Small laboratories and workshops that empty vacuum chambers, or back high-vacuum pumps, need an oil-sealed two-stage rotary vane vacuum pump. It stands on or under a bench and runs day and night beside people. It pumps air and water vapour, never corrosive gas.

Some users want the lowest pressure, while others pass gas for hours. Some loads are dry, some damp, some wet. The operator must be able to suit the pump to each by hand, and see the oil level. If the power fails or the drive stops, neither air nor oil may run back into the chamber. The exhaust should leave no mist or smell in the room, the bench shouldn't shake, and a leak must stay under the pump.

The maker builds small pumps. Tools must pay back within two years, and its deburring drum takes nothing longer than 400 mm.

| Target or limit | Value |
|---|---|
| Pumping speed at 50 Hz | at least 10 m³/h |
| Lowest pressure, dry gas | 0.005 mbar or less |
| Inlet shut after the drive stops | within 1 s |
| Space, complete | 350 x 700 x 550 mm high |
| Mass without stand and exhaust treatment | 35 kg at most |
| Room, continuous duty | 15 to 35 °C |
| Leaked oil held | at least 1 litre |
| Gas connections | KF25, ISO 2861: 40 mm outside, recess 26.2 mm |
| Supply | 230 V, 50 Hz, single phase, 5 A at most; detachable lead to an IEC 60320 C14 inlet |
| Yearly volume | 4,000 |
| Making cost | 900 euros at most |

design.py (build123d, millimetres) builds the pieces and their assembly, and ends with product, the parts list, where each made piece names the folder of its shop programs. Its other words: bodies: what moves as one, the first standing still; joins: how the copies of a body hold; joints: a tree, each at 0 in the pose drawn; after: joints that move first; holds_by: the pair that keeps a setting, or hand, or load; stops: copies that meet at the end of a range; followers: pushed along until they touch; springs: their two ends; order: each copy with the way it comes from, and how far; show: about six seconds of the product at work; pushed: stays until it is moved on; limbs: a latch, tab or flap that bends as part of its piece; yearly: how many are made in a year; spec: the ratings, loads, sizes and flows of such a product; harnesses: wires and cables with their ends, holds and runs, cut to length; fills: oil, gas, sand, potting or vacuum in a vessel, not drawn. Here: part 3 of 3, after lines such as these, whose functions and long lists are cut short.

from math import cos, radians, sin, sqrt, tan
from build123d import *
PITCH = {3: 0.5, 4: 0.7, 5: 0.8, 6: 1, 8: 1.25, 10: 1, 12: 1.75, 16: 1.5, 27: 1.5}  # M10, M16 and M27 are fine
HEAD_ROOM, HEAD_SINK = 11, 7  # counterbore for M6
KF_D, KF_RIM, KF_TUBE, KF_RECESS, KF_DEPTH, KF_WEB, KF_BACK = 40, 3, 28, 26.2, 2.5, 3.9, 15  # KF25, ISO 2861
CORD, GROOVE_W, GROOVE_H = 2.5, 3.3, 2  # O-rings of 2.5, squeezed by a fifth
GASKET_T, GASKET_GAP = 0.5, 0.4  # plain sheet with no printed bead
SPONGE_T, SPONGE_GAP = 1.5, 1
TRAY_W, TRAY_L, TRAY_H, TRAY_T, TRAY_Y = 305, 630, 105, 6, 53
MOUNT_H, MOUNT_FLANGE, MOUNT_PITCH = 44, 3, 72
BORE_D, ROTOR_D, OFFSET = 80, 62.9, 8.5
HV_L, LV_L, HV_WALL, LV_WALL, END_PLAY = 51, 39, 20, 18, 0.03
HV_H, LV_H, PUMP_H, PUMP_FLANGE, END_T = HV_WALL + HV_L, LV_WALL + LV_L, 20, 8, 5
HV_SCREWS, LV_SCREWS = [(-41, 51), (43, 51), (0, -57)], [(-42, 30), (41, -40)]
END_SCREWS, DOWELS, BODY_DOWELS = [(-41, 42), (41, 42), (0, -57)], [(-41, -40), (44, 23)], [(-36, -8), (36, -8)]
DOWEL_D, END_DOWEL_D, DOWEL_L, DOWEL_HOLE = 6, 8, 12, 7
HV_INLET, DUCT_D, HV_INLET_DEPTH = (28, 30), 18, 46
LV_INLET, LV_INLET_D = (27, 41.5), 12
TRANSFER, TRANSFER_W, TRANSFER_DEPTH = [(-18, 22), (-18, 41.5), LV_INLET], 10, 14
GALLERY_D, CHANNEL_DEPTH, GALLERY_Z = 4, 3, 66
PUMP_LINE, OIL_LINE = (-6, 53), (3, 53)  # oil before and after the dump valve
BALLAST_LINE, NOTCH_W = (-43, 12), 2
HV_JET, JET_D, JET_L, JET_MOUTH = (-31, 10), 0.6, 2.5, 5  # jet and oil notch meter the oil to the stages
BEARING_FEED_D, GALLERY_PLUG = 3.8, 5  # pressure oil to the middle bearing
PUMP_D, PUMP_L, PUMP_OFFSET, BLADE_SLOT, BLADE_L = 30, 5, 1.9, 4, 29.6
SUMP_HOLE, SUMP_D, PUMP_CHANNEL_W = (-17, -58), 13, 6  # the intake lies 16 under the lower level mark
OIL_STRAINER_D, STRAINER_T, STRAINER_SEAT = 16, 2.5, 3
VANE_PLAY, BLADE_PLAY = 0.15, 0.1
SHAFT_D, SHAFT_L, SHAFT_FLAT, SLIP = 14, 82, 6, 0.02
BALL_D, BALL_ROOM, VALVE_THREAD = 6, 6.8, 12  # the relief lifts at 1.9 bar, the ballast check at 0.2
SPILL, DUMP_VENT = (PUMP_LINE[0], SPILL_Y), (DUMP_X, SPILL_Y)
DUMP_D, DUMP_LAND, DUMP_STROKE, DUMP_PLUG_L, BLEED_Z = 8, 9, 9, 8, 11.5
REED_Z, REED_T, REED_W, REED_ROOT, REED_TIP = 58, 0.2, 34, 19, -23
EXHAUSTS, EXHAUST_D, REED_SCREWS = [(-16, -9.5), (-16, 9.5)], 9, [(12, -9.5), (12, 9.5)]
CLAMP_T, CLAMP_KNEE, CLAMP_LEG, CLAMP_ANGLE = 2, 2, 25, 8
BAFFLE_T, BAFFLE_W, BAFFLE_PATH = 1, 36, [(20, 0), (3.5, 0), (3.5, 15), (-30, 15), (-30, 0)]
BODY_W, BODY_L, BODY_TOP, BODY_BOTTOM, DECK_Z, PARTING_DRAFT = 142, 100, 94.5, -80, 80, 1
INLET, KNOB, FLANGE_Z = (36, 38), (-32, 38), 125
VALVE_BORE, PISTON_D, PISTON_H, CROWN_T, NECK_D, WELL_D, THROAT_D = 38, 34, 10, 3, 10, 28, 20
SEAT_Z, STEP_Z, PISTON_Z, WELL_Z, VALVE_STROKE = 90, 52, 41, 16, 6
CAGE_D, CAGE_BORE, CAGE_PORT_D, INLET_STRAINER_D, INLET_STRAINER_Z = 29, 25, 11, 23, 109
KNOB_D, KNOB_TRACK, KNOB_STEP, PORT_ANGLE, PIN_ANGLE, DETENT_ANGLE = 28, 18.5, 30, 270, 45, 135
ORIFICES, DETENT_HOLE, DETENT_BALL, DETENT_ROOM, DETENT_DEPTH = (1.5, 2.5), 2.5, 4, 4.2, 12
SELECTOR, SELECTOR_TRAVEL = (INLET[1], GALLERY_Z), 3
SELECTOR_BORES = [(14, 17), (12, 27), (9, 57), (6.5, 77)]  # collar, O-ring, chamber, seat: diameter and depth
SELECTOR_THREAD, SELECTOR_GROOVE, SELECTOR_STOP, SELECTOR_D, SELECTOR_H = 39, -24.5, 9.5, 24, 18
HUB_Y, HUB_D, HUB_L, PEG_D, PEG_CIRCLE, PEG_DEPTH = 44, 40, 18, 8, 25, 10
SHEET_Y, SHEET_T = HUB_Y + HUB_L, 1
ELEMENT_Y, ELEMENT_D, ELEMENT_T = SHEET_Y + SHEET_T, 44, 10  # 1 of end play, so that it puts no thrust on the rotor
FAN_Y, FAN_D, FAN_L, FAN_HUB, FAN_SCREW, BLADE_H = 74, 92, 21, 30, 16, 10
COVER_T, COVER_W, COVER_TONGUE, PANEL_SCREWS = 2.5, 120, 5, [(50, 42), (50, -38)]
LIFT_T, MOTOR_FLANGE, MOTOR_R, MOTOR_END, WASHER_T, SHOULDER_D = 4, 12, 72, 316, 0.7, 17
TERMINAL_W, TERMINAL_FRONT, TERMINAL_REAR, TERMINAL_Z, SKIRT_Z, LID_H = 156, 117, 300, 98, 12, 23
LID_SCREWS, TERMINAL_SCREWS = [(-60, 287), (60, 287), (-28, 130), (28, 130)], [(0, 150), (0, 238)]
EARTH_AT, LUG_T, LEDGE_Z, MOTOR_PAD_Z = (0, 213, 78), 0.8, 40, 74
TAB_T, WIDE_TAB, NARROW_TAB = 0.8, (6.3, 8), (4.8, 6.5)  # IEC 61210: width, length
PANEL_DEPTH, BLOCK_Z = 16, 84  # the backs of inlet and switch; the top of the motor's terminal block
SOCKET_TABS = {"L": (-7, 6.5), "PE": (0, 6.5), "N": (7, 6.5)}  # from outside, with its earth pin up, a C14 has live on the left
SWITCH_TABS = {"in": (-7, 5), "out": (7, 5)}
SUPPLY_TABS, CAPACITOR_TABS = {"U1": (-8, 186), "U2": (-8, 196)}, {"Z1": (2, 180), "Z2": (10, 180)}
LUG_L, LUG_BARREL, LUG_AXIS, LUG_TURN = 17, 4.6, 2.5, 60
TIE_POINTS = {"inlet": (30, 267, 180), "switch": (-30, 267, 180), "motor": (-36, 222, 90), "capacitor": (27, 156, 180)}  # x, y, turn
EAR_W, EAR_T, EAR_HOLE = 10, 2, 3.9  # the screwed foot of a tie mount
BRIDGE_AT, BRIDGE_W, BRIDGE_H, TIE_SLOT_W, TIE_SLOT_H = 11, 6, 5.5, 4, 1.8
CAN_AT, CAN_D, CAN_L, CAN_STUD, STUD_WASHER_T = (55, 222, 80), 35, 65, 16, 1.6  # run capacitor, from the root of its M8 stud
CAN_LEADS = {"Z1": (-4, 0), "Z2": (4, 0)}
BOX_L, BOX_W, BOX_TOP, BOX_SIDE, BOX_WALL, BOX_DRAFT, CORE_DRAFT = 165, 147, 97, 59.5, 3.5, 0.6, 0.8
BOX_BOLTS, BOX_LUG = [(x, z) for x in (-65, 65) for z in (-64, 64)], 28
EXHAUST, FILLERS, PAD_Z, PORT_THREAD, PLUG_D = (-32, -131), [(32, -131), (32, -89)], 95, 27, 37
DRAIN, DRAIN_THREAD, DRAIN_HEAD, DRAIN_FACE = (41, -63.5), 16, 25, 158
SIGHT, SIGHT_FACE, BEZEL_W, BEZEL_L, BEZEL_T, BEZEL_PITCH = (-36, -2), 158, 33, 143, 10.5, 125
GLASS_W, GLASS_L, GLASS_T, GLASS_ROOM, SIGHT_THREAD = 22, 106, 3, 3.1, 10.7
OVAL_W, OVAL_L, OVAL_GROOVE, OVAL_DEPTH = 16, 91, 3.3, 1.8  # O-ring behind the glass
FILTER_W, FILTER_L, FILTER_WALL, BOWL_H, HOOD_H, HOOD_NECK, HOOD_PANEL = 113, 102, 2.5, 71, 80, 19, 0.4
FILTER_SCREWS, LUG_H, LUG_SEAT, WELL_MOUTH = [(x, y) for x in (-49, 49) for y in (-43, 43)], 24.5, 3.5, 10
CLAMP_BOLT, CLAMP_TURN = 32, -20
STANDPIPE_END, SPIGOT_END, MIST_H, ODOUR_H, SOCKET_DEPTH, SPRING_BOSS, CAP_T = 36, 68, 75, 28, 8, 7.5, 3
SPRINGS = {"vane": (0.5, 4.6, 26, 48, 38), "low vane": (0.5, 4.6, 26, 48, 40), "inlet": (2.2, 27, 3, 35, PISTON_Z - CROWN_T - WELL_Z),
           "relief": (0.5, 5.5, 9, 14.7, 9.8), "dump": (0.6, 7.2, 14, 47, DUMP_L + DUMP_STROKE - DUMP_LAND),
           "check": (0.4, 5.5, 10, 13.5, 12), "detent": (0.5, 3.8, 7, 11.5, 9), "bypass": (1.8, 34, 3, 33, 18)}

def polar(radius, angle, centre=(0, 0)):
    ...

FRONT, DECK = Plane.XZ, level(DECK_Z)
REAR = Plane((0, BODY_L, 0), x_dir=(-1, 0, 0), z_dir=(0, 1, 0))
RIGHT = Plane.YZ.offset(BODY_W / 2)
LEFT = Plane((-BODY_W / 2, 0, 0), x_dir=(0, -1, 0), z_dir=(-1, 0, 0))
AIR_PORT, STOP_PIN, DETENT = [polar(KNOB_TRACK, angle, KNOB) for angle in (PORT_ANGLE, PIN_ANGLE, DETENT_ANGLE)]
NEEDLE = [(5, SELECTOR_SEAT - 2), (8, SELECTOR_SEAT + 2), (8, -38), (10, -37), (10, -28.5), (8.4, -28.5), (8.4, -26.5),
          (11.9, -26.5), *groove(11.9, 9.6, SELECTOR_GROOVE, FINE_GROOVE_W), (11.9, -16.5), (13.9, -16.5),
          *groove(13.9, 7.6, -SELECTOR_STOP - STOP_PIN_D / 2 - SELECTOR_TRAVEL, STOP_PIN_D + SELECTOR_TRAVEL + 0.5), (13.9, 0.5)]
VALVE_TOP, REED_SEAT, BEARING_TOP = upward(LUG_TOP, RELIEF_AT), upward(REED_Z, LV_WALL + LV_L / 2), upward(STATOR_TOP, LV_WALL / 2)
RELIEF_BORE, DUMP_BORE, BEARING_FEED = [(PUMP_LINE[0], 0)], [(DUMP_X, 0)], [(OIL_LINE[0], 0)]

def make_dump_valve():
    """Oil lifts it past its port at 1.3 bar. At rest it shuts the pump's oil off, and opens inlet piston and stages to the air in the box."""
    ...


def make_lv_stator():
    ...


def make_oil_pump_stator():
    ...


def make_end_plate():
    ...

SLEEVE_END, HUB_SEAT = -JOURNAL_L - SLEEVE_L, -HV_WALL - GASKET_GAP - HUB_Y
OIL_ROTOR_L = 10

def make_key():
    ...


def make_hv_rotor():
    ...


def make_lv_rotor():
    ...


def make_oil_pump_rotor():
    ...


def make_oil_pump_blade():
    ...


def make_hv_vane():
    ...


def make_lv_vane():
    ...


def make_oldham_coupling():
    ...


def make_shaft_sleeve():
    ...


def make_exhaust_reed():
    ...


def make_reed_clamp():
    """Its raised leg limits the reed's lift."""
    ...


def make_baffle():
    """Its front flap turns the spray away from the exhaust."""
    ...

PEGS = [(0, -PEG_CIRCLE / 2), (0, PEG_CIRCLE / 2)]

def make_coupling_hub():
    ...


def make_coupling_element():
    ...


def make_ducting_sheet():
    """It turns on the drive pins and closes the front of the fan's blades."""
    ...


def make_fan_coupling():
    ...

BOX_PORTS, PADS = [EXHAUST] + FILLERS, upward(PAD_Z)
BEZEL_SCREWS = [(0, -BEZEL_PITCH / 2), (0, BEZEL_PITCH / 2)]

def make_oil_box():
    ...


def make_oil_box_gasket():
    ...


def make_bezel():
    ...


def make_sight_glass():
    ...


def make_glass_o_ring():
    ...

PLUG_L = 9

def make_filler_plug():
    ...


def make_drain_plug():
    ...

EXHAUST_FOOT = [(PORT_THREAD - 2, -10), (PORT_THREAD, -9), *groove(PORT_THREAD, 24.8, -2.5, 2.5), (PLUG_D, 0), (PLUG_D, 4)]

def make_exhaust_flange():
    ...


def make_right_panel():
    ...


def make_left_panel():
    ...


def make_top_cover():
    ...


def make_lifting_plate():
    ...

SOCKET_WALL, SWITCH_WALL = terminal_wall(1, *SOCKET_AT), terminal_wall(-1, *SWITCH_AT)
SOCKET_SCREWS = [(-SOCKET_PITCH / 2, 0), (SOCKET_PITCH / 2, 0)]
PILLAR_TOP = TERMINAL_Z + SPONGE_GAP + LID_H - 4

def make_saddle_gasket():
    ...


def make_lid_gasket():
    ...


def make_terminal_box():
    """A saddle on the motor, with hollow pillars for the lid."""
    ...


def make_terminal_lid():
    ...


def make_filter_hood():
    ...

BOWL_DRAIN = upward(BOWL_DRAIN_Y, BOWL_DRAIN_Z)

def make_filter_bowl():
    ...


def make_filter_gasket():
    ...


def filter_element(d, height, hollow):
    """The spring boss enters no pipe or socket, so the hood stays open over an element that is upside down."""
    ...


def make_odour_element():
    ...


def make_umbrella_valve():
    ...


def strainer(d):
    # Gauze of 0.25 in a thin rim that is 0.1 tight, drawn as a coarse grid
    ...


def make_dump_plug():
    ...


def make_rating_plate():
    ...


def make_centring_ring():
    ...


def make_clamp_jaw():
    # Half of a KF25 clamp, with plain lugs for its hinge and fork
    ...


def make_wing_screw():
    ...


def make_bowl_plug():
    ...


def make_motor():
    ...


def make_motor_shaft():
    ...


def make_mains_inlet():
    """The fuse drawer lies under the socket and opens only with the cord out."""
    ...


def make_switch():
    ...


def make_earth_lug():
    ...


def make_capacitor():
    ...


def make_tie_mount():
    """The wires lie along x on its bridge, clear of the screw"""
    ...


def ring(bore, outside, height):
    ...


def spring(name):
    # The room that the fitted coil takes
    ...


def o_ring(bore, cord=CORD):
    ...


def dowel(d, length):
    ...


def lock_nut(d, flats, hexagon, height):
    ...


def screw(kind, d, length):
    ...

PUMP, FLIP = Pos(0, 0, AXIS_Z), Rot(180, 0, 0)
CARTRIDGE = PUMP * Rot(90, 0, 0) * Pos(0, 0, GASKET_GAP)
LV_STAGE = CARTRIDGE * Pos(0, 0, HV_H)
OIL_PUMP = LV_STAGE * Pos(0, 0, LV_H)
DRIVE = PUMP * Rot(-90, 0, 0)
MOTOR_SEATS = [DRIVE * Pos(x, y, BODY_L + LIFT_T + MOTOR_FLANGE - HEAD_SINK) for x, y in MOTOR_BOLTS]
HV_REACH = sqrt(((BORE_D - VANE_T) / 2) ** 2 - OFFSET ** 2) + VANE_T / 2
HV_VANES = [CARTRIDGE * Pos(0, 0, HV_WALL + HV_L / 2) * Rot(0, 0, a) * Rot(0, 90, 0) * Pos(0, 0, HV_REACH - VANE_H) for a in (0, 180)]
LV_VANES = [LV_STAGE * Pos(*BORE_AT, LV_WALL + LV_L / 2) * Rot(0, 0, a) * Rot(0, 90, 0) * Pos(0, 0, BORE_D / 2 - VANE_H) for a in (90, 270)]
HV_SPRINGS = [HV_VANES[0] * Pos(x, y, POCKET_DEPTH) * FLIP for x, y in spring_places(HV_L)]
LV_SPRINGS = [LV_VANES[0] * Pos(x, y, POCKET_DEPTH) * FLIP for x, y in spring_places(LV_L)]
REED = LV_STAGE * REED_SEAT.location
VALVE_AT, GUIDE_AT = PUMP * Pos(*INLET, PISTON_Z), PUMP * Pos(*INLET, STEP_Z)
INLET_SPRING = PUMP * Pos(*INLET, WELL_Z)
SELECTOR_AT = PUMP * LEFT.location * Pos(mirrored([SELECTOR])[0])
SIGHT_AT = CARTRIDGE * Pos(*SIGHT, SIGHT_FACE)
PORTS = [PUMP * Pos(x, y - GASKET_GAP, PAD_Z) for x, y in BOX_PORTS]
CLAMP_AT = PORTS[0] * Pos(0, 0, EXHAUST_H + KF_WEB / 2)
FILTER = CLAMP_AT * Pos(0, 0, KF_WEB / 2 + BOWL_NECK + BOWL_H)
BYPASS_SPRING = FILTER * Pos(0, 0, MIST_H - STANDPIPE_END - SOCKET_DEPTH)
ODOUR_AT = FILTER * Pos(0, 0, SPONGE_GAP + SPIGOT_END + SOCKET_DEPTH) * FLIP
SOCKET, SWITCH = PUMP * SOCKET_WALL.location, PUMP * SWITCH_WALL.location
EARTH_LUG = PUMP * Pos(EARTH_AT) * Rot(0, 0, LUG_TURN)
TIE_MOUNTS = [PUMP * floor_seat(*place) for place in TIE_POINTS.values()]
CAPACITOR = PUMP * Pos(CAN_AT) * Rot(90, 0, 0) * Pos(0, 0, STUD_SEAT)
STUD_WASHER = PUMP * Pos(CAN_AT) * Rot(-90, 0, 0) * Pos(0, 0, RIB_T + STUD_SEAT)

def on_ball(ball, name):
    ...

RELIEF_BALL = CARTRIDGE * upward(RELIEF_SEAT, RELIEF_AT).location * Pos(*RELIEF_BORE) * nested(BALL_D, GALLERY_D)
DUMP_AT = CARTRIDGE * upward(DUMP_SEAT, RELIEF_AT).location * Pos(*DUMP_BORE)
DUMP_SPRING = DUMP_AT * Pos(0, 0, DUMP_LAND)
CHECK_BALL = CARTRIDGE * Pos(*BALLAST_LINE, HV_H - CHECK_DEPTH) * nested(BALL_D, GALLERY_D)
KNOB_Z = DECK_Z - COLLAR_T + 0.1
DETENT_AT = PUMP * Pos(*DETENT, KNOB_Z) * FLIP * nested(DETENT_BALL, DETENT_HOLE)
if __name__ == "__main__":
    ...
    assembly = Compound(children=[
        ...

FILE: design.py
        *[CARTRIDGE * Pos(x, y, HV_H - HEAD_SINK) * screw("cap", 6, 75) for x, y in HV_SCREWS],  # HV screw
        *[at * Sphere(BALL_D / 2) for at in (RELIEF_BALL, CHECK_BALL)],  # Valve ball
        RELIEF_BALL * on_ball(BALL_D, "relief") * spring("relief"),  # Relief spring-1
        CARTRIDGE * VALVE_TOP.location * Pos(*RELIEF_BORE) * screw("button", 8, 10),  # Relief screw-1
        DUMP_AT * make_dump_valve(),  # Dump valve-1
        DUMP_SPRING * spring("dump"),  # Dump spring-1
        CARTRIDGE * VALVE_TOP.location * Pos(*DUMP_BORE) * make_dump_plug(),  # Dump plug-1
        CHECK_BALL * on_ball(BALL_D, "check") * spring("check"),  # Check spring-1
        CARTRIDGE * Pos(0, 0, HV_WALL) * make_hv_rotor(),  # HV rotor-1
        CARTRIDGE * Pos(0, 0, HV_WALL + SLEEVE_END) * make_shaft_sleeve(),  # Shaft sleeve-1
        *[at * make_hv_vane() for at in HV_VANES],  # HV vane
        *[at * spring("vane") for at in HV_SPRINGS],  # HV vane spring
        *[at * Pos(0, 0, LV_WALL / 2) * make_oldham_coupling() for at in (LV_STAGE * Rot(0, 0, 90), OIL_PUMP)],  # Oldham coupling
        *[LV_STAGE * Pos(x, y, -DOWEL_HOLE) * dowel(DOWEL_D, DOWEL_L) for x, y in DOWELS],  # Dowel
        *[PUMP * FRONT.location * Pos(x, y, -DOWEL_HOLE) * dowel(DOWEL_D, DOWEL_L) for x, y in BODY_DOWELS],  # Dowel
        *[OIL_PUMP * Pos(x, y, -DOWEL_HOLE) * dowel(END_DOWEL_D, DOWEL_L) for x, y in DOWELS],  # End dowel
        LV_STAGE * make_lv_stator(),  # LV stator-1
        LV_STAGE * BEARING_TOP.location * Pos(*BEARING_FEED) * screw("set", GALLERY_PLUG, GALLERY_PLUG),  # Gallery plug-1
        *[LV_STAGE * Pos(x, y, LV_H - HEAD_SINK) * screw("cap", 6, 60) for x, y in LV_SCREWS],  # LV screw
        LV_STAGE * Pos(0, 0, LV_WALL) * Rot(0, 0, 90) * make_lv_rotor(),  # LV rotor-1
        *[at * make_lv_vane() for at in LV_VANES],  # LV vane
        *[at * spring("low vane") for at in LV_SPRINGS],  # LV vane spring
        OIL_PUMP * make_oil_pump_stator(),  # Oil pump stator-1
        OIL_PUMP * Pos(0, 0, PUMP_H - OIL_ROTOR_L) * make_oil_pump_rotor(),  # Oil pump rotor-1
        OIL_PUMP * Pos(0, 0, PUMP_H - PUMP_L + BLADE_PLAY / 2) * make_oil_pump_blade(),  # Oil pump blade-1
        OIL_PUMP * Pos(0, 0, PUMP_H) * make_end_plate(),  # End plate-1
        OIL_PUMP * Pos(*SUMP_HOLE, PUMP_H + END_T - STRAINER_SEAT) * strainer(OIL_STRAINER_D),  # Oil strainer-1
        *[OIL_PUMP * Pos(x, y, PUMP_H + END_T - 0.08) * screw("sunk", 6, 35) for x, y in END_SCREWS],  # End screw
        REED * make_exhaust_reed(),  # Exhaust reed-1
        REED * Pos(0, 0, REED_T) * make_reed_clamp(),  # Reed clamp-1
        REED * Pos(0, 0, REED_T + CLAMP_T) * make_baffle(),  # Baffle-1
        *[REED * Pos(x, y, REED_T + CLAMP_T + BAFFLE_T) * screw("cap", 5, 12) for x, y in REED_SCREWS],  # Reed screw
        CARTRIDGE * Pos(0, 0, -GASKET_GAP) * make_oil_box_gasket(),  # Oil box gasket-1
        CARTRIDGE * make_oil_box(),  # Oil box-1
        *[CARTRIDGE * Pos(x, y, BOX_LUG) * screw("cap", 6, 40) for x, y in BOX_BOLTS],  # Oil box screw
        PUMP * Pos(0, 0, TERMINAL_Z + SPONGE_GAP + LID_H) * make_rating_plate(),  # Rating plate-1
        CARTRIDGE * Pos(0, 0, SIGHT_FACE + (GLASS_ROOM - GLASS_T - OVAL_DEPTH) / 2) * make_glass_o_ring(),  # Glass O-ring-1
        SIGHT_AT * Pos(0, 0, GLASS_ROOM - GLASS_T) * make_sight_glass(),  # Sight glass-1
        SIGHT_AT * make_bezel(),  # Bezel-1
        *[SIGHT_AT * Pos(x, y, BEZEL_T - 0.07) * screw("sunk", 4, 20) for x, y in BEZEL_SCREWS],  # Bezel screw
        CARTRIDGE * Pos(*DRAIN, DRAIN_FACE - GROOVE_H / 2) * o_ring(DRAIN_THREAD),  # Drain O-ring-1
        CARTRIDGE * Pos(*DRAIN, DRAIN_FACE) * Rot(0, 0, -25) * make_drain_plug(),  # Drain plug-1
        *[at * Pos(0, 0, -GROOVE_H / 2) * o_ring(PORT_THREAD) for at in PORTS],  # Port O-ring
        *[at * Rot(0, 0, turn) * make_filler_plug() for at, turn in zip(PORTS[1:], (0, -70))],  # Filler plug
        PORTS[0] * make_exhaust_flange(),  # Exhaust flange-1
        DRIVE * Pos(0, 0, HUB_Y) * make_coupling_hub(),  # Coupling hub-1
        *[DRIVE * Pos(x, y, HUB_Y + HUB_L - PEG_DEPTH) * dowel(PEG_D, 20) for x, y in PEGS],  # Drive pin
        DRIVE * Pos(-SHAFT_FLAT - 12, 0, HUB_Y + HUB_L / 2) * Rot(0, -90, 0) * screw("set", 6, 12),  # Hub screw-1
        *[DRIVE * Pos(0, 0, y) * make_key() for y in (HUB_Y + HUB_L / 2, FAN_Y + FAN_L / 2)],  # Shaft key
        DRIVE * Pos(0, 0, SHEET_Y) * make_ducting_sheet(),  # Ducting sheet-1
        DRIVE * Pos(0, 0, ELEMENT_Y) * make_coupling_element(),  # Coupling element-1
        DRIVE * Pos(0, 0, FAN_Y) * make_fan_coupling(),  # Fan coupling-1
        DRIVE * Pos(-SHAFT_FLAT - 8, 0, FAN_Y + FAN_SCREW) * Rot(0, -90, 0) * screw("set", 6, 8),  # Fan screw-1
        PUMP * REAR.location * make_lifting_plate(),  # Lifting plate-1
        PUMP * make_motor(),  # Motor-1
        DRIVE * Pos(0, 0, FAN_Y) * make_motor_shaft(),  # Motor shaft-1
        *[at * ring(6.4, 10, WASHER_T) for at in MOTOR_SEATS],  # Motor washer
        *[at * Pos(0, 0, WASHER_T) * screw("cap", 6, 20) for at in MOTOR_SEATS],  # Motor screw
        PUMP * Pos(0, 0, MOTOR_PAD_Z) * make_saddle_gasket(),  # Saddle gasket-1
        PUMP * make_terminal_box(),  # Terminal box-1
        *[PUMP * Pos(x, y, MOTOR_R + 4) * screw("pan", 4, 12) for x, y in TERMINAL_SCREWS],  # Saddle screw
        EARTH_LUG * make_earth_lug(),  # Earth lug-1
        PUMP * Pos(EARTH_AT) * Pos(0, 0, LUG_T) * ring(4.3, 8, LUG_T),  # Lock washer-1
        PUMP * Pos(EARTH_AT) * Pos(0, 0, 2 * LUG_T) * screw("pan", 4, 8),  # Earth screw-1
        SOCKET * make_mains_inlet(),  # Mains inlet-1
        *[SOCKET * Pos(x, y, 3) * screw("pan", 3, 12) for x, y in SOCKET_SCREWS],  # Inlet screw
        *[SOCKET * Pos(x, y, -COVER_T) * FLIP * lock_nut(3, 5.5, 2.4, 4) for x, y in SOCKET_SCREWS],  # Inlet nut
        SWITCH * make_switch(),  # Switch-1
        *[at * make_tie_mount() for at in TIE_MOUNTS],  # Tie mount
        *[at * Pos(0, 0, EAR_T) * screw("pan", 3.5, 13) for at in TIE_MOUNTS],  # Boss screw
        CAPACITOR * make_capacitor(),  # Capacitor-1
        STUD_WASHER * ring(8.4, 16, STUD_WASHER_T),  # Capacitor washer-1
        STUD_WASHER * Pos(0, 0, STUD_WASHER_T) * lock_nut(8, 13, 6.8, 9.2),  # Capacitor nut-1
        PUMP * Pos(0, 0, TERMINAL_Z) * make_lid_gasket(),  # Lid gasket-1
        PUMP * Pos(0, 0, TERMINAL_Z + SPONGE_GAP) * make_terminal_lid(),  # Terminal lid-1
        *[PUMP * Pos(x, y, PILLAR_TOP + COVER_T) * screw("pan", 3.5, 13) for x, y in LID_SCREWS],  # Lid screw
        PUMP * Pos(0, 0, BODY_TOP) * make_top_cover(),  # Top cover-1
        PUMP * RIGHT.location * make_right_panel(),  # Right panel-1
        PUMP * LEFT.location * make_left_panel(),  # Left panel-1
        *[PUMP * Pos(s * BOX_W / 2, y, z) * Rot(0, 90 * s, 0) * screw("button", 4, 12) for s in (1, -1) for y, z in PANEL_SCREWS],  # Panel screw
        CLAMP_AT * make_centring_ring(),  # Centring ring-1
        CLAMP_AT * o_ring(28, 5),  # Flange O-ring-1
        *[CLAMP_AT * Rot(0, 0, CLAMP_TURN) * Rot(0, turn, 0) * make_clamp_jaw() for turn in (0, 180)],  # Clamp jaw
        CLAMP_AT * Rot(0, 0, CLAMP_TURN) * Pos(0, -CLAMP_BOLT) * Rot(15, 0, 0) * make_wing_screw(),  # Wing screw-1
        FILTER * FLIP * make_filter_bowl(),  # Filter bowl-1
        FILTER * FLIP * BOWL_DRAIN.location * make_bowl_plug(),  # Bowl plug-1
        BYPASS_SPRING * Pos(0, 0, -MIST_H) * filter_element(68, MIST_H, 44),  # Mist element-1
        BYPASS_SPRING * spring("bypass"),  # Bypass spring-1
        ODOUR_AT * make_odour_element(),  # Odour element-1
        ODOUR_AT * Pos(0, 0, ODOUR_H - CAP_T) * make_umbrella_valve(),  # Umbrella valve-1
        FILTER * make_filter_gasket(),  # Filter gasket-1
        FILTER * Pos(0, 0, SPONGE_GAP) * make_filter_hood(),  # Filter hood-1
        *[FILTER * Pos(x, y, SPONGE_GAP + LUG_SEAT) * screw("cap", 4, 16) for x, y in FILTER_SCREWS],  # Filter screw
        *[FILTER * Pos(x, y, -LUG_SEAT) * FLIP * lock_nut(4, 7, 3.2, 5) for x, y in FILTER_SCREWS],  # Filter nut
    ])


# ---- The product

UP, DOWN, FORE, AFT, EAST, WEST = (0, 0, 1), (0, 0, -1), (0, -1, 0), (0, 1, 0), (1, 0, 0), (-1, 0, 0)
WHITE, CREAM, SLATE = "#e4e7ea paint", "#e9e5d8 plastic", "#5d6670 plastic"
MOTOR = "four-pole capacitor-run flange motor 230 V 450 W 1450 rpm with fan, terminal block and thermal cut-out"
MOTOR_AMPS, CAPACITOR_AMPS = 3.4, 1.7  # at full load; 16 uF at 340 V and 50 Hz


def point(place, x=0, y=0, z=0):
    return [round(v, 3) for v in (place * Pos(x, y, z)).position]


def copies(name, count, first=1):
    return [f"{name}-{n}" for n in range(first, first + count)]


def put(names, way, travel):
    return {"put": [names] if isinstance(names, str) else names, "from": way, "travel": travel}


def group(name, first, *steps):
    return {"group": name, "steps": [{"put": [first] if isinstance(first, str) else first}, *steps]}


def thread(male, d, start, end):
    return {"male": male, "d": d, "pitch": PITCH[d], "from": start, "to": end}


def sprung(copy, name, place, first, second):
    return {"copy": copy, "from": [first, point(place)], "to": [second, point(place, z=SPRINGS[name][4])]}


def slide(name, on, place, axis, low, high, **more):
    return {"name": name, "type": "slide", "on": on, "moves": name, "at": point(place), "axis": axis, "range": [low, high], **more}


def flags(name, copy, face, places, size, out, way=1):
    """A fully insulated flag receptacle on each tab of a part."""
    width, length = size
    return {f"{name} {pole}": {"on": copy, "by": f"flag {width}", "at": point(Pos(2 * Vector(out)) * face, x, y, way * (length / 2 + 0.5)),
                               "out": out, "row": point(Rot(*face.orientation), z=way)} for pole, (x, y) in places.items()}


def tie(name, bundle):
    """A heat-stabilised tie, 3.6 wide and good for 105 C, round the wires and the bridge of their mount."""
    n = list(TIE_POINTS).index(name)
    return {f"{name} tie": {"tie": f"Tie mount-{n + 1}", "at": point(TIE_MOUNTS[n], 0, BRIDGE_AT, BRIDGE_H + bundle / 2),
                            "along": point(Rot(*TIE_MOUNTS[n].orientation), x=1)}}

MADE = {
    ("PP", "black plastic"): ["Tray floor", "Tray side", "Tray end", "Ducting sheet"],
    ("mild steel S235", "#dddbd3 paint"): ["Lower plate", "Upper plate", "Lifting plate"],
    ("rubber NBR", "#0a64d8 rubber"): ["Mat"],
    ("rubber NBR", "black rubber"): ["Oil box gasket", "Coupling element"],
    ("aramid paper", "#6f8f6a plastic"): ["Stator gasket"],  # nitrile-bound aramid fibre sheet
    ("foam", "#b9bcbc rubber"): ["Filter gasket", "Saddle gasket", "Lid gasket"],  # closed-cell nitrile sponge
    ("aluminium A380", WHITE): ["Base", "Oil box", "Bezel"],
    ("aluminium A380", "aluminium"): ["Fan coupling"],
    ("aluminium A356", "aluminium"): ["Adaptor"],
    ("aluminium 6061-T6", "aluminium"): ["Inlet flange", "Inlet valve", "Inlet piston", "Valve guide", "Top plate", "Seal carrier"],
    ("aluminium 6061-T6", "dark grey anodised aluminium"): ["Exhaust flange"],
    ("brass C360", "brass"): ["Mode selector"],
    ("cast iron", "cast iron"): ["HV stator", "LV stator", "Oil pump stator", "End plate"],
    ("steel C45", "steel"): ["HV rotor", "LV rotor", "Oil pump rotor"],
    ("free-cutting steel 11SMnPb30", "blackened steel"): ["Coupling hub"],
    ("free-cutting steel 11SMnPb30", "steel"): ["Dump valve"],
    ("bearing steel 100Cr6", "steel"): ["Shaft sleeve"],
    ("sintered steel", "steel"): ["Oldham coupling"],
    ("phenolic laminate", "#6b4423 plastic"): ["HV vane", "LV vane", "Oil pump blade"],
    ("stainless spring steel 301", "stainless steel"): ["Exhaust reed"],
    ("steel DC01", "steel"): ["Reed clamp", "Baffle"],
    ("steel DC01", WHITE): ["Left guard", "Right guard"],
    ("stainless steel 304", "stainless steel"): ["Inlet spring", "Detent spring", "Relief spring", "Dump spring", "Check spring",
                                                 "HV vane spring", "LV vane spring", "Bypass spring"],
    ("PA6-GF30", SLATE): ["Ballast knob", "Filler plug", "Drain plug"],
    ("PBT-GF30", CREAM): ["Right panel", "Left panel", "Top cover"],
    ("PC-ABS V0", "#e6e8e6 plastic"): ["Terminal box", "Terminal lid"],
    ("PA6-GF30", "#74849a plastic"): ["Filter hood"],
    ("PA6", "#dcdfd6 plastic"): ["Filter bowl"],
}
STANDARD = {
    "Isolator screw": "ISO4762 M6x8", "Guard screw": "ISO4762 M6x8", "Plate screw": "ISO4762 M12x25", "Foot screw": "ISO4762 M8x25", "Foot nut": "ISO7040 M8",
    "Base screw": "ISO4762 M6x16", "Top screw": "ISO4762 M6x16", "Carrier screw": "ISO4762 M4x16", "HV screw": "ISO4762 M6x75",
    "LV screw": "ISO4762 M6x60", "End screw": "ISO10642 M6x35", "Reed screw": "ISO4762 M5x12", "Relief screw": "ISO7380 M8x10",
    "Oil box screw": "ISO4762 M6x40", "Bezel screw": "ISO10642 M4x20", "Hub screw": "ISO4026 M6x12", "Fan screw": "ISO4026 M6x8",
    "Motor screw": "ISO4762 M6x20", "Saddle screw": "ISO7045 M4x12", "Earth screw": "ISO7045 M4x8", "Inlet screw": "ISO7045 M3x12",
    "Inlet nut": "ISO10511 M3", "Lid screw": "TAPPING 3.5x13", "Panel screw": "ISO7380 M4x12", "Filter screw": "ISO4762 M4x16",
    "Filter nut": "ISO10511 M4", "Stop pin": "ISO2338 3x10", "Dowel": "ISO2338 6x12", "Drive pin": "ISO2338 8x20",
    "Detent ball": "BALL 4", "Valve ball": "BALL 6", "End dowel": "ISO2338 8x12", "Piston screw": "ISO4762 M5x12", "Gallery plug": "ISO4026 M5x5",
    "Boss screw": "TAPPING 3.5x13", "Capacitor washer": "ISO7089 M8", "Capacitor nut": "ISO7040 M8",
}
O_RINGS = {"Bore": "34x2.5", "Guide": "30x2.5", "Neck": "6.5x2", "Seat": "18x3", "Ballast": "4x1.5", "Selector": "9.5x1.5",
           "Carrier": "32x2.5", "Drain": "16x2.5", "Port": "27x2.5", "Flange": "28x5"}
PIECES = {
    **{name: {"folder": name.lower().replace(" ", "_"), "material": material, "finish": finish}
       for (material, finish), names in MADE.items() for name in names},
    **{name: {"bought": standard} for name, standard in STANDARD.items()},
    **{f"{name} O-ring": {"bought": f"ORING {size}", "material": "rubber FKM"} for name, size in O_RINGS.items()},
    # its steel flange and threaded core are drawn as one with the rubber
    "Isolator": {"bought": "flanged anti-vibration mount M12, 15 kg", "finish": "black rubber", "material": "rubber CR", "grams": 190,
                 "threads": [thread(False, 12, (0, 0, MOUNT_H), (0, 0, 20))]},
    # the room between the two seals is packed with grease
    "Shaft seal": {"bought": "lip seal 20x30x7 FKM, DIN 3760", "finish": "brown rubber", "material": "rubber FKM", "grams": 6},
    "Glass O-ring": {"bought": "FKM cord ring of 2.5, 200 round, laid as an oval", "finish": "black rubber", "material": "rubber FKM", "grams": 2},
    "Sight glass": {"bought": "toughened glass 106 x 22 x 3", "finish": "clear", "material": "glass", "grams": 17},
    "Motor": {"bought": MOTOR, "finish": "#d5d8da paint", "material": "aluminium", "grams": 9500,
              "threads": [thread(False, 4, (x, y, z), (x, y, z - 11)) for x, y, z in [(*at, MOTOR_R) for at in TERMINAL_SCREWS] + [EARTH_AT]]},
    "Motor shaft": {"bought": MOTOR, "finish": "steel", "material": "steel", "grams": 80},
    "Mains inlet": {"bought": "IEC 60320 C14 inlet with fuse drawer, 250 V 10 A, and ceramic fuse 5 x 20, T 6.3 A H 250 V",
                    "finish": "black plastic", "material": "PA6 V0", "grams": 25},
    "Switch": {"bought": "snap-in rocker switch 30 x 22, 250 V 16 A", "finish": "black plastic", "material": "PA6 V0", "grams": 14},
    "Capacitor": {"bought": "motor run capacitor 16 uF 450 V class S3, 35 x 65, M8 stud, two leads", "finish": "white plastic", "material": "PBT-GF30 V0", "grams": 75,
                  "threads": [thread(True, 8, (0, 0, 0), (0, 0, -CAN_STUD))]},
    "Tie mount": {"bought": "screw-down anchor for ties to 3.6 wide", "finish": "white plastic", "material": "PA6 V0", "grams": 0.7},
    "Earth lug": {"bought": "crimp ring terminal M4", "finish": "brass", "material": "brass", "grams": 0.5},
    "Lock washer": {"bought": "serrated lock washer M4, DIN 6798", "finish": "zinc steel", "material": "steel", "grams": 0.2},
    # its teeth cut through the motor's paint and earth the pump
    "Motor washer": {"bought": "serrated safety washer 6.4 x 10 x 0.7", "finish": "zinc steel", "material": "steel", "grams": 0.3},
    "Centring ring": {"bought": "KF25 centring ring", "finish": "stainless steel", "material": "stainless steel 304", "grams": 8},
    **{name: {"bought": "KF25 hinged clamp with wing nut", "finish": "stainless steel", "material": "stainless steel 304", "grams": grams}
       for name, grams in (("Clamp jaw", 60), ("Wing screw", 20))},
    "Rating plate": {"bought": "self-adhesive plate 63 x 114", "finish": "#9aa0a8 paint", "material": "aluminium", "grams": 9},
    "Bowl plug": {"bought": "knurled sealing plug M10x1", "finish": "black plastic", "material": "PA6", "grams": 3,
                  "threads": [thread(True, 10, (0, 0, 0), (0, 0, -8))]},
    # only the end caps of the elements are PA6
    "Mist element": {"bought": "glass fibre oil mist element 68 x 75", "finish": "white plastic", "material": "PA6", "grams": 60},
    "Odour element": {"bought": "activated carbon element 56 x 28", "finish": "black plastic", "material": "PA6", "grams": 25},
    "Umbrella valve": {"bought": "umbrella relief valve 21, opens at 0.1 bar", "finish": "brown rubber", "material": "rubber FKM", "grams": 1},
    **{name: {"bought": f"press-in gauze strainer {d} x {STRAINER_T}, mesh 0.25", "finish": "stainless steel", "material": "stainless steel 304", "grams": 0.6}
       for name, d in (("Inlet strainer", INLET_STRAINER_D), ("Oil strainer", OIL_STRAINER_D))},
    "Dump plug": {"bought": "screw plug DIN 908 M10x1", "finish": "zinc steel", "material": "steel", "grams": 7,
                  "threads": [thread(True, 10, (0, 0, 0), (0, 0, -DUMP_PLUG_L))]},
    "Shaft key": {"bought": "parallel key DIN 6885 A 5x5x14", "finish": "steel", "material": "steel", "grams": 2.5},
}
PIECES["Exhaust reed"]["flexible"] = True
PIECES["Bezel screw"]["finish"] = "stainless steel"
PIECES["Plate screw"]["finish"] = PIECES["Panel screw"]["finish"] = "blackened steel"
PIECES["Filler plug"]["threads"] = [thread(True, PORT_THREAD, (0, 0, 0), (0, 0, -PLUG_L))]
PIECES["Drain plug"]["threads"] = [thread(True, DRAIN_THREAD, (0, 0, 0), (0, 0, -PLUG_L))]
PIECES["Exhaust flange"]["threads"] = [thread(True, PORT_THREAD, (0, 0, EXHAUST_FOOT[2][1]), (0, 0, EXHAUST_FOOT[0][1]))]
PIECES["Oil box"]["threads"] = [*[thread(False, PORT_THREAD, (x, PAD_Z - GROOVE_H, -y), (x, PAD_Z - 10, -y)) for x, y in BOX_PORTS],
                                thread(False, DRAIN_THREAD, (*DRAIN, DRAIN_FACE - GROOVE_H), (*DRAIN, DRAIN_FACE - 8))]
PIECES["Mode selector"]["threads"] = [thread(True, 10, (0, 0, NEEDLE[4][1]), (0, 0, NEEDLE[2][1]))]
PIECES["Adaptor"]["threads"] = [thread(False, 10, (SELECTOR_BORES[1][1] - BODY_W / 2, *SELECTOR), (SELECTOR_THREAD - BODY_W / 2, *SELECTOR))]

HV_IN, HV_OUT = BORE_D / 2 - OFFSET - HV_REACH, BORE_D / 2 + OFFSET - HV_REACH
STAGES = [f"{stage} {copy}" for stage in ("HV", "LV") for copy in ("stator-1", "rotor-1", "vane-1", "vane-2")]
GALLERY, OVER_PISTON = point(OIL_PUMP, *PUMP_LINE, PUMP_H - 5), point(VALVE_AT, 3 - PISTON_D / 2, 0, 2)

product = {
    "name": "Two-stage rotary vane vacuum pump",
    "yearly": 4000,
    "pieces": PIECES,
    "bodies": {
        "frame": ["Tray floor-1"],
        # the rubber element gives and the Oldham couplings slide, but all turn as one
        "shaft": ["Motor shaft-1", "Fan coupling-1", "Fan screw-1", "Coupling element-1", "Coupling hub-1", "Hub screw-1",
                  *copies("Drive pin", 2), *copies("Shaft key", 2), "Ducting sheet-1", "HV rotor-1", "Shaft sleeve-1",
                  *copies("Oldham coupling", 2), "LV rotor-1", "Oil pump rotor-1"],
        **{f"{stage} vane {n}": [f"{stage} vane-{n}"] for stage in ("HV", "LV") for n in (1, 2)},
        "blade": ["Oil pump blade-1"],
        "inlet valve": ["Inlet valve-1", "Inlet piston-1", "Piston screw-1", "Neck O-ring-1", "Seat O-ring-1"], "dump": ["Dump valve-1"],
        "ballast": ["Ballast knob-1"], "detent": ["Detent ball-1"], "mode": ["Mode selector-1", "Selector O-ring-1"],
        "relief": ["Valve ball-1"], "check": ["Valve ball-2"], "bypass": ["Mist element-1"],
    },
    "joins": [
        *[[wall, "Tray floor-1", "weld"] for wall in copies("Tray side", 2) + copies("Tray end", 2)],  # hot-gas welds
        *[[side, end, "weld"] for side in copies("Tray side", 2) for end in copies("Tray end", 2)],
        # pins are m6 in H7 holes, a light drive fit, and shut in by their neighbours
        *[[pin, "Adaptor-1", "press"] for pin in copies("Stop pin", 3) + copies("Dowel", 2, 3)], ["Shaft sleeve-1", "HV rotor-1", "press"],
        ["Shaft seal-1", "Seal carrier-1", "press"], ["Shaft seal-2", "HV stator-1", "press"],
        *[[pin, "HV stator-1", "press"] for pin in copies("Dowel", 2)], *[[pin, "LV stator-1", "press"] for pin in copies("End dowel", 2)],
        *[[pin, on, "press"] for pin in copies("Drive pin", 2) for on in ("Coupling hub-1", "Coupling element-1")],
        ["Inlet strainer-1", "Inlet flange-1", "press"], ["Oil strainer-1", "End plate-1", "press"], ["Umbrella valve-1", "Odour element-1", "snap"],
        *[[jaw, flange, "clamp"] for jaw in copies("Clamp jaw", 2) for flange in ("Exhaust flange-1", "Filter bowl-1")],
        ["Hub screw-1", "Coupling hub-1", "glue"], ["Fan screw-1", "Fan coupling-1", "glue"], ["Relief screw-1", "HV stator-1", "glue"],
        ["Piston screw-1", "Inlet valve-1", "glue"], ["Gallery plug-1", "LV stator-1", "glue"],
        ["Switch-1", "Terminal box-1", "snap"], ["Lower plate-1", "Tray floor-1", "rests"],
        ["Rating plate-1", "Terminal lid-1", "glue"], ["Lid gasket-1", "Terminal box-1", "glue"],  # self-adhesive
    ],
    "joints": [
        {"name": "shaft", "type": "hinge", "on": "frame", "moves": "shaft", "at": point(PUMP), "axis": AFT},
        slide("HV vane 1", "shaft", HV_VANES[0], EAST, HV_IN, HV_OUT), slide("HV vane 2", "shaft", HV_VANES[1], WEST, HV_IN, HV_OUT),
        slide("LV vane 1", "shaft", LV_VANES[0], UP, 0, 2 * OFFSET), slide("LV vane 2", "shaft", LV_VANES[1], DOWN, -2 * OFFSET, 0),
        slide("blade", "shaft", OIL_PUMP * Pos(0, 0, PUMP_H - PUMP_L / 2), EAST, -2.1, 2.1),
        slide("inlet valve", "frame", VALVE_AT, DOWN, 0, VALVE_STROKE, holds_by="load"),
        slide("relief", "frame", RELIEF_BALL, UP, 0, 2, holds_by="load"),
        slide("dump", "frame", DUMP_AT, UP, 0, DUMP_STROKE, holds_by="load"),
        slide("check", "frame", CHECK_BALL, FORE, 0, 2, holds_by="load"),
        slide("bypass", "frame", BYPASS_SPRING, UP, 0, 3, holds_by="load"),
        slide("detent", "frame", DETENT_AT, DOWN, 0, 0.5),
        {"name": "ballast", "type": "hinge", "on": "frame", "moves": "ballast", "at": point(PUMP, *KNOB, KNOB_Z), "axis": UP,
         "range": [0, 2 * KNOB_STEP], "holds_by": ["Detent ball-1", "Ballast knob-1"]},
        {"name": "mode", "type": "screw", "on": "frame", "moves": "mode", "at": point(SELECTOR_AT), "axis": WEST, "pitch": PITCH[10],
         "range": [0, 360 * SELECTOR_TRAVEL], "holds_by": ["Selector O-ring-1", "Adaptor-1"]},
    ],
    "stops": [
        {"joint": "inlet valve", "at": 0, "between": ["Seat O-ring-1", "Inlet flange-1"]},
        {"joint": "inlet valve", "at": VALVE_STROKE, "between": ["Inlet piston-1", "Adaptor-1"]},
        {"joint": "dump", "at": 0, "between": ["Dump valve-1", "HV stator-1"]},
        {"joint": "dump", "at": DUMP_STROKE, "between": ["Dump valve-1", "Dump plug-1"]},
        {"joint": "relief", "at": 0, "between": ["Valve ball-1", "HV stator-1"]},
        {"joint": "check", "at": 0, "between": ["Valve ball-2", "HV stator-1"]},
        {"joint": "bypass", "at": 0, "between": ["Mist element-1", "Filter bowl-1"]},
        {"joint": "bypass", "at": 3, "between": ["Mist element-1", "Odour element-1"]},
        *[{"joint": "ballast", "at": at, "between": ["Ballast knob-1", "Stop pin-1"]} for at in (0, 2 * KNOB_STEP)],
        {"joint": "mode", "at": 0, "between": ["Mode selector-1", "Adaptor-1"]},
        {"joint": "mode", "at": 360 * SELECTOR_TRAVEL, "between": ["Mode selector-1", "Stop pin-2"]},
    ],
    "followers": [
        *[{"joint": f"{stage} vane {n}", "between": [f"{stage} vane-{n}", f"{stage} stator-1"], "toward": 1} for stage in ("HV", "LV") for n in (1, 2)],
        {"joint": "blade", "between": ["Oil pump blade-1", "Oil pump stator-1"], "pushed": True},
        {"joint": "detent", "between": ["Detent ball-1", "Ballast knob-1"], "toward": -1},
    ],
    "limbs": [{"name": "reed", "of": "Exhaust reed-1", "box": [[REED_TIP - 1, -REED_W, -1], [CLAMP_KNEE, REED_W, 1]],
               "at": point(REED, CLAMP_KNEE, 0, REED_T), "axis": AFT, "range": [0, CLAMP_ANGLE]}],
    "springs": [
        *[sprung(f"HV vane spring-{n}", "vane", at, "HV vane 1", "HV vane 2") for n, at in enumerate(HV_SPRINGS, 1)],
        *[sprung(f"LV vane spring-{n}", "low vane", at, "LV vane 1", "LV vane 2") for n, at in enumerate(LV_SPRINGS, 1)],
        sprung("Inlet spring-1", "inlet", INLET_SPRING, "frame", "inlet valve"),
        sprung("Relief spring-1", "relief", RELIEF_BALL * on_ball(BALL_D, "relief"), "relief", "frame"),
        sprung("Dump spring-1", "dump", DUMP_SPRING, "dump", "frame"),
        sprung("Check spring-1", "check", CHECK_BALL * on_ball(BALL_D, "check"), "check", "frame"),
        sprung("Detent spring-1", "detent", DETENT_AT * on_ball(DETENT_BALL, "detent"), "detent", "frame"),
        sprung("Bypass spring-1", "bypass", BYPASS_SPRING, "bypass", "frame"),
    ],
    "harnesses": [
        # H07V2-K, good for 90 C; fuse and switch lie in the live wire, and the earth wire is the last to pull off the inlet
        {"name": "Mains", "after": "Earth lug-1",
         "ends": {**flags("inlet", "Mains inlet-1", SOCKET * Pos(0, 0, -PANEL_DEPTH), SOCKET_TABS, NARROW_TAB, UP, -1),
                  **flags("switch", "Switch-1", SWITCH * Pos(0, 0, -PANEL_DEPTH), SWITCH_TABS, WIDE_TAB, UP, -1),
                  **flags("motor", "Motor-1", PUMP * Pos(0, 0, BLOCK_Z), SUPPLY_TABS, WIDE_TAB, WEST),
                  "earth": {"on": "Motor-1", "drawn": "Earth lug-1", "by": "ring M4", "at": point(EARTH_LUG, LUG_L, 0, LUG_AXIS),
                            "out": (*polar(1, LUG_TURN), 0)}},
         "holds": {**tie("inlet", 6.2), **tie("switch", 5), **tie("motor", 5)},
         "runs": [["inlet L", 42, "inlet tie"], ["switch in", 42, "switch tie"],
                  ["switch out", 45, "motor tie", 60, "motor U1"], ["inlet N", 42, "inlet tie", 61, "switch tie", 45, "motor tie", 52, "motor U2"],
                  ["inlet PE", 55, "inlet tie", 43, "earth"]],
         "wires": [["L", "inlet L.1", "switch in.1", "1.5 mm2 brown", MOTOR_AMPS],
                   ["L switched", "switch out.1", "motor U1.1", "1.5 mm2 black", MOTOR_AMPS], ["N", "inlet N.1", "motor U2.1", "1.5 mm2 blue", MOTOR_AMPS],
                   ["PE", "inlet PE.1", "earth.1", "1.5 mm2 green-yellow"]]},
        # Z1 and Z2 put it in series with the auxiliary winding, behind the motor's cut-out
        {"name": "Capacitor", "after": "Earth screw-1",
         "ends": {**{f"capacitor {net}": {"on": "Capacitor-1", "by": "lead", "at": point(CAPACITOR, *at, CAN_L), "out": FORE} for net, at in CAN_LEADS.items()},
                  **flags("motor", "Motor-1", PUMP * Pos(0, 0, BLOCK_Z), CAPACITOR_TABS, NARROW_TAB, FORE)},
         "holds": tie("capacitor", 4.4),
         "runs": [["capacitor Z1", 36, "capacitor tie", 50, "motor Z1"], ["capacitor Z2", 42, "capacitor tie", 44, "motor Z2"]],
         "wires": [[net, f"capacitor {net}.1", f"motor {net}.1", "1 mm2 600 V white", CAPACITOR_AMPS] for net in CAN_LEADS]},
    ],
    "fills": [{"in": "Oil box-1", "of": "mineral oil", "litres": 0.64}],  # to the upper mark
    "order": [
        group("guide", "Valve guide-1", put("Guide O-ring-1", DOWN, 10)),
        group("valve", "Inlet valve-1", put("Neck O-ring-1", DOWN, 20), put("Seat O-ring-1", UP, 10), put("@guide", DOWN, 30),
              put("Inlet piston-1", DOWN, 10), put("Piston screw-1", DOWN, 25)),
        group("inlet", "Inlet flange-1", put("Bore O-ring-1", DOWN, 25), put("Inlet strainer-1", UP, 20)),
        group("selector", "Mode selector-1", put("Selector O-ring-1", EAST, 55)),
        group("carrier", "Seal carrier-1", put("Carrier O-ring-1", FORE, 20), put("Shaft seal-1", FORE, 15)),
        group("HV stator", "HV stator-1", put("Shaft seal-2", AFT, 15), put("Valve ball-1", UP, 30), put("Relief spring-1", UP, 30),
              put("Relief screw-1", UP, 15), put("Dump valve-1", UP, 55), put("Dump spring-1", UP, 45), put("Dump plug-1", UP, 15),
              put(copies("Dowel", 2), FORE, 15)),
        group("HV rotor", "HV rotor-1", put("Shaft sleeve-1", AFT, 80), put("HV vane-1", EAST, 40),
              put(copies("HV vane spring", 2), WEST, 60), put("HV vane-2", WEST, 40)),
        group("LV rotor", "LV rotor-1", put("LV vane-2", DOWN, 40), put(copies("LV vane spring", 2), UP, 70), put("LV vane-1", UP, 45)),
        group("end plate", "End plate-1", put("Oil strainer-1", FORE, 10)),
        group("oil box", "Oil box-1", put("Glass O-ring-1", FORE, 15), put("Sight glass-1", FORE, 15),
              put("Bezel-1", FORE, 15), put(copies("Bezel screw", 2), FORE, 20),
              put("Drain O-ring-1", FORE, 15), put("Drain plug-1", FORE, 25)),
        group("hub", "Coupling hub-1", put(copies("Drive pin", 2), AFT, 20)),
        group("motor", ["Motor-1", "Motor shaft-1"], put("Shaft key-2", EAST, 10), put("Fan coupling-1", FORE, 30), put("Fan screw-1", WEST, 45)),
        group("terminal box", "Terminal box-1", put("Mains inlet-1", SOCKET_WALL.z_dir, 30), put(copies("Inlet screw", 2), SOCKET_WALL.z_dir, 20),
              put(copies("Inlet nut", 2), -SOCKET_WALL.z_dir, 8), put("Switch-1", SWITCH_WALL.z_dir, 30),
              *[put(copy, UP, 40) for pair in zip(copies("Tie mount", 4), copies("Boss screw", 4)) for copy in pair],
              put("Capacitor-1", UP, 60), put("Capacitor washer-1", AFT, 20), put("Capacitor nut-1", AFT, 20)),
        group("pump", "Adaptor-1",
              put("Inlet spring-1", UP, 85), put("@valve", UP, 70), put("@inlet", UP, 50), put("@selector", WEST, 70), put(copies("Stop pin", 3), UP, 30),
              put("Ballast O-ring-1", UP, 30), put("Detent spring-1", UP, 35), put("Detent ball-1", UP, 30), put("Ballast knob-1", UP, 30),
              put("Top plate-1", UP, 55), put(copies("Top screw", 4), UP, 30),
              put("@carrier", AFT, 100), put(copies("Carrier screw", 2), AFT, 100), put(copies("Dowel", 2, 3), FORE, 15),
              put("Stator gasket-1", FORE, 20), put("@HV stator", FORE, 20), put(copies("HV screw", 3), FORE, 90),
              put("Valve ball-2", FORE, 25), put("Check spring-1", FORE, 25), put("@HV rotor", FORE, 145),
              put("Oldham coupling-1", FORE, 15), put("LV stator-1", FORE, 25), put(copies("LV screw", 2), FORE, 75),
              put("Gallery plug-1", UP, 15), put(copies("End dowel", 2), FORE, 15), put("@LV rotor", FORE, 55), put("Oldham coupling-2", FORE, 15),
              put("Oil pump stator-1", FORE, 25), put("Oil pump rotor-1", FORE, 20), put("Oil pump blade-1", FORE, 15),
              put("@end plate", FORE, 15), put(copies("End screw", 3), FORE, 45),
              put("Exhaust reed-1", UP, 30), put("Reed clamp-1", UP, 30), put("Baffle-1", UP, 30), put(copies("Reed screw", 2), UP, 35),
              put("Oil box gasket-1", FORE, 165), put("@oil box", FORE, 165), put(copies("Oil box screw", 4), FORE, 185),
              put(copies("Port O-ring", 3), UP, 15), put(copies("Filler plug", 2), UP, 20), put("Exhaust flange-1", UP, 20),
              put("Shaft key-1", EAST, 70), put("@hub", AFT, 65), put("Hub screw-1", WEST, 70),
              put("Ducting sheet-1", AFT, 45), put("Coupling element-1", AFT, 45),
              put("Base-1", DOWN, 20), put(copies("Base screw", 4), DOWN, 40),
              put("Lifting plate-1", AFT, 100), put("@motor", AFT, 130), put(copies("Motor washer", 4), AFT, 240), put(copies("Motor screw", 4), AFT, 240),
              put("Saddle gasket-1", UP, 30), put("@terminal box", UP, 100), put(copies("Saddle screw", 2), UP, 60),
              put("Earth lug-1", UP, 60), put("Lock washer-1", UP, 60), put("Earth screw-1", UP, 60),
              put("Lid gasket-1", UP, 60), put("Terminal lid-1", UP, 60), put(copies("Lid screw", 4), UP, 25), put("Rating plate-1", UP, 15),
              put("Top cover-1", UP, 60), put("Right panel-1", EAST, 30), put("Left panel-1", WEST, 30),
              put(copies("Panel screw", 2), EAST, 20), put(copies("Panel screw", 2, 3), WEST, 20),
              put("Mat-1", DOWN, 20), put("Upper plate-1", DOWN, 20), put(copies("Foot nut", 2), WEST, 80),
              put(copies("Foot nut", 2, 3), EAST, 80), put(copies("Foot screw", 4), DOWN, 30)),
        group("odour", "Odour element-1", put("Umbrella valve-1", UP, 35)),
        group("filter", "Filter bowl-1", put("Bowl plug-1", FORE, 15), put("Mist element-1", UP, 50), put("Bypass spring-1", UP, 15),
              put("@odour", UP, 15), put("Filter gasket-1", UP, 85), put("Filter hood-1", UP, 85),
              put(copies("Filter nut", 4), DOWN, 85), put(copies("Filter screw", 4), UP, 110)),
        group("mounts", "Lower plate-1", put(copies("Isolator", 4), UP, 20), put(copies("Isolator screw", 8), UP, 55)),
        {"put": ["Tray floor-1"]}, put(copies("Tray side", 2), UP, 20), put(copies("Tray end", 2), UP, 120),
        put("@mounts", UP, 110), put("@pump", UP, 80), put(copies("Plate screw", 4), UP, 280),
        put("Left guard-1", UP, 225), put("Right guard-1", UP, 225), put(copies("Guard screw", 4), UP, 225),
        put("Centring ring-1", UP, 15), put("Flange O-ring-1", UP, 15), put("@filter", UP, 30),
        # the clamp is one hinged unit that swings shut
        put("Clamp jaw-1", (*polar(1, CLAMP_TURN), 0), 30), put("Clamp jaw-2", (*polar(-1, CLAMP_TURN), 0), 30),
        put("Wing screw-1", (*polar(1, CLAMP_TURN), 0), 30),
    ],
    "show": [{"move": {"ballast": 2 * KNOB_STEP}, "seconds": 1},
             {"move": {"shaft": 360, "dump": DUMP_STROKE, "inlet valve": VALVE_STROKE}, "seconds": 1.5, "steady": True},
             {"move": {"shaft": 1080}, "seconds": 3, "steady": True}, {"move": {"ballast": 0, "dump": 0, "inlet valve": 0}, "seconds": 1}],
    "spec": {
        "mates": [["Inlet flange-1", "KF25 flange", point(PUMP, *INLET, FLANGE_Z), UP],
                  ["Exhaust flange-1", "KF25 flange", point(CLAMP_AT, z=-KF_WEB / 2), UP],
                  ["Filter bowl-1", "KF25 flange", point(CLAMP_AT, z=KF_WEB / 2), DOWN],
                  ["Filter hood-1", "KF25 flange", point(FILTER, z=SPONGE_GAP + HOOD_H + HOOD_NECK), UP]],
        "vacuum": ["Inlet flange-1", "Inlet valve-1", "Valve guide-1", "Adaptor-1", *STAGES], "mbar": 0.002,
        "wetted": [*STAGES, "Exhaust reed-1", "Oil box-1", "Exhaust flange-1", "Filter bowl-1", "Filter hood-1"],
        "meets": ["air", "water vapour", "mineral oil"], "range_c": [12, 40],
        "rpm": 1500, "volts": 230, "watts": 450,  # nominal speed and shaft power at 50 Hz, with no 115 V setting
        "size": [TRAY_L, TRAY_W, None],
        "loads": [{"joint": "shaft", "newton_metres": 3}, {"in": "Oil box-1", "bar": 0.5}],
        "flows": [  # inlet, transfer, exhaust, gas ballast; oil to the HV stage, to and from the inlet piston, and to the spill hole
            {"of": "air", "in": point(PUMP, *INLET, FLANGE_Z - 5), "out": point(CARTRIDGE, *HV_INLET, HV_WALL + 15),
             "open": {"inlet valve": VALVE_STROKE}, "shut": {"inlet valve": 0}},
            {"of": "air", "in": point(CARTRIDGE, *TRANSFER[1], HV_H - 7), "out": point(LV_STAGE, *LV_INLET, LV_H - 10)},
            {"of": "air", "in": point(REED, *EXHAUSTS[0], -10), "out": point(CLAMP_AT, z=20), "open": {"reed": CLAMP_ANGLE}},
            {"of": "air", "in": point(PUMP, *AIR_PORT, DECK_Z + 2), "out": point(LV_STAGE, *BALLAST_LINE, LV_H - 5),
             "open": {"ballast": 2 * KNOB_STEP, "check": 2}, "shut": {"ballast": 0, "check": 0}},
            {"of": "mineral oil", "bar": 1.9, "in": GALLERY, "out": point(CARTRIDGE, *HV_JET, CHANNEL_DEPTH / 2),
             "open": {"dump": DUMP_STROKE, "mode": 360 * SELECTOR_TRAVEL}, "shut": {"dump": DUMP_STROKE, "mode": 0}},
            {"of": "mineral oil", "bar": 1.9, "in": GALLERY, "out": OVER_PISTON, "open": {"dump": DUMP_STROKE}},
            {"of": "mineral oil", "bar": 1, "in": OVER_PISTON, "out": point(CARTRIDGE, *DUMP_VENT, HV_WALL - 2), "open": {"dump": 0}},
            {"of": "mineral oil", "bar": 1.9, "in": GALLERY, "out": point(CARTRIDGE, *SPILL, HV_WALL - 2), "open": {"relief": 2}, "shut": {"relief": 0}},
        ],
    },
}
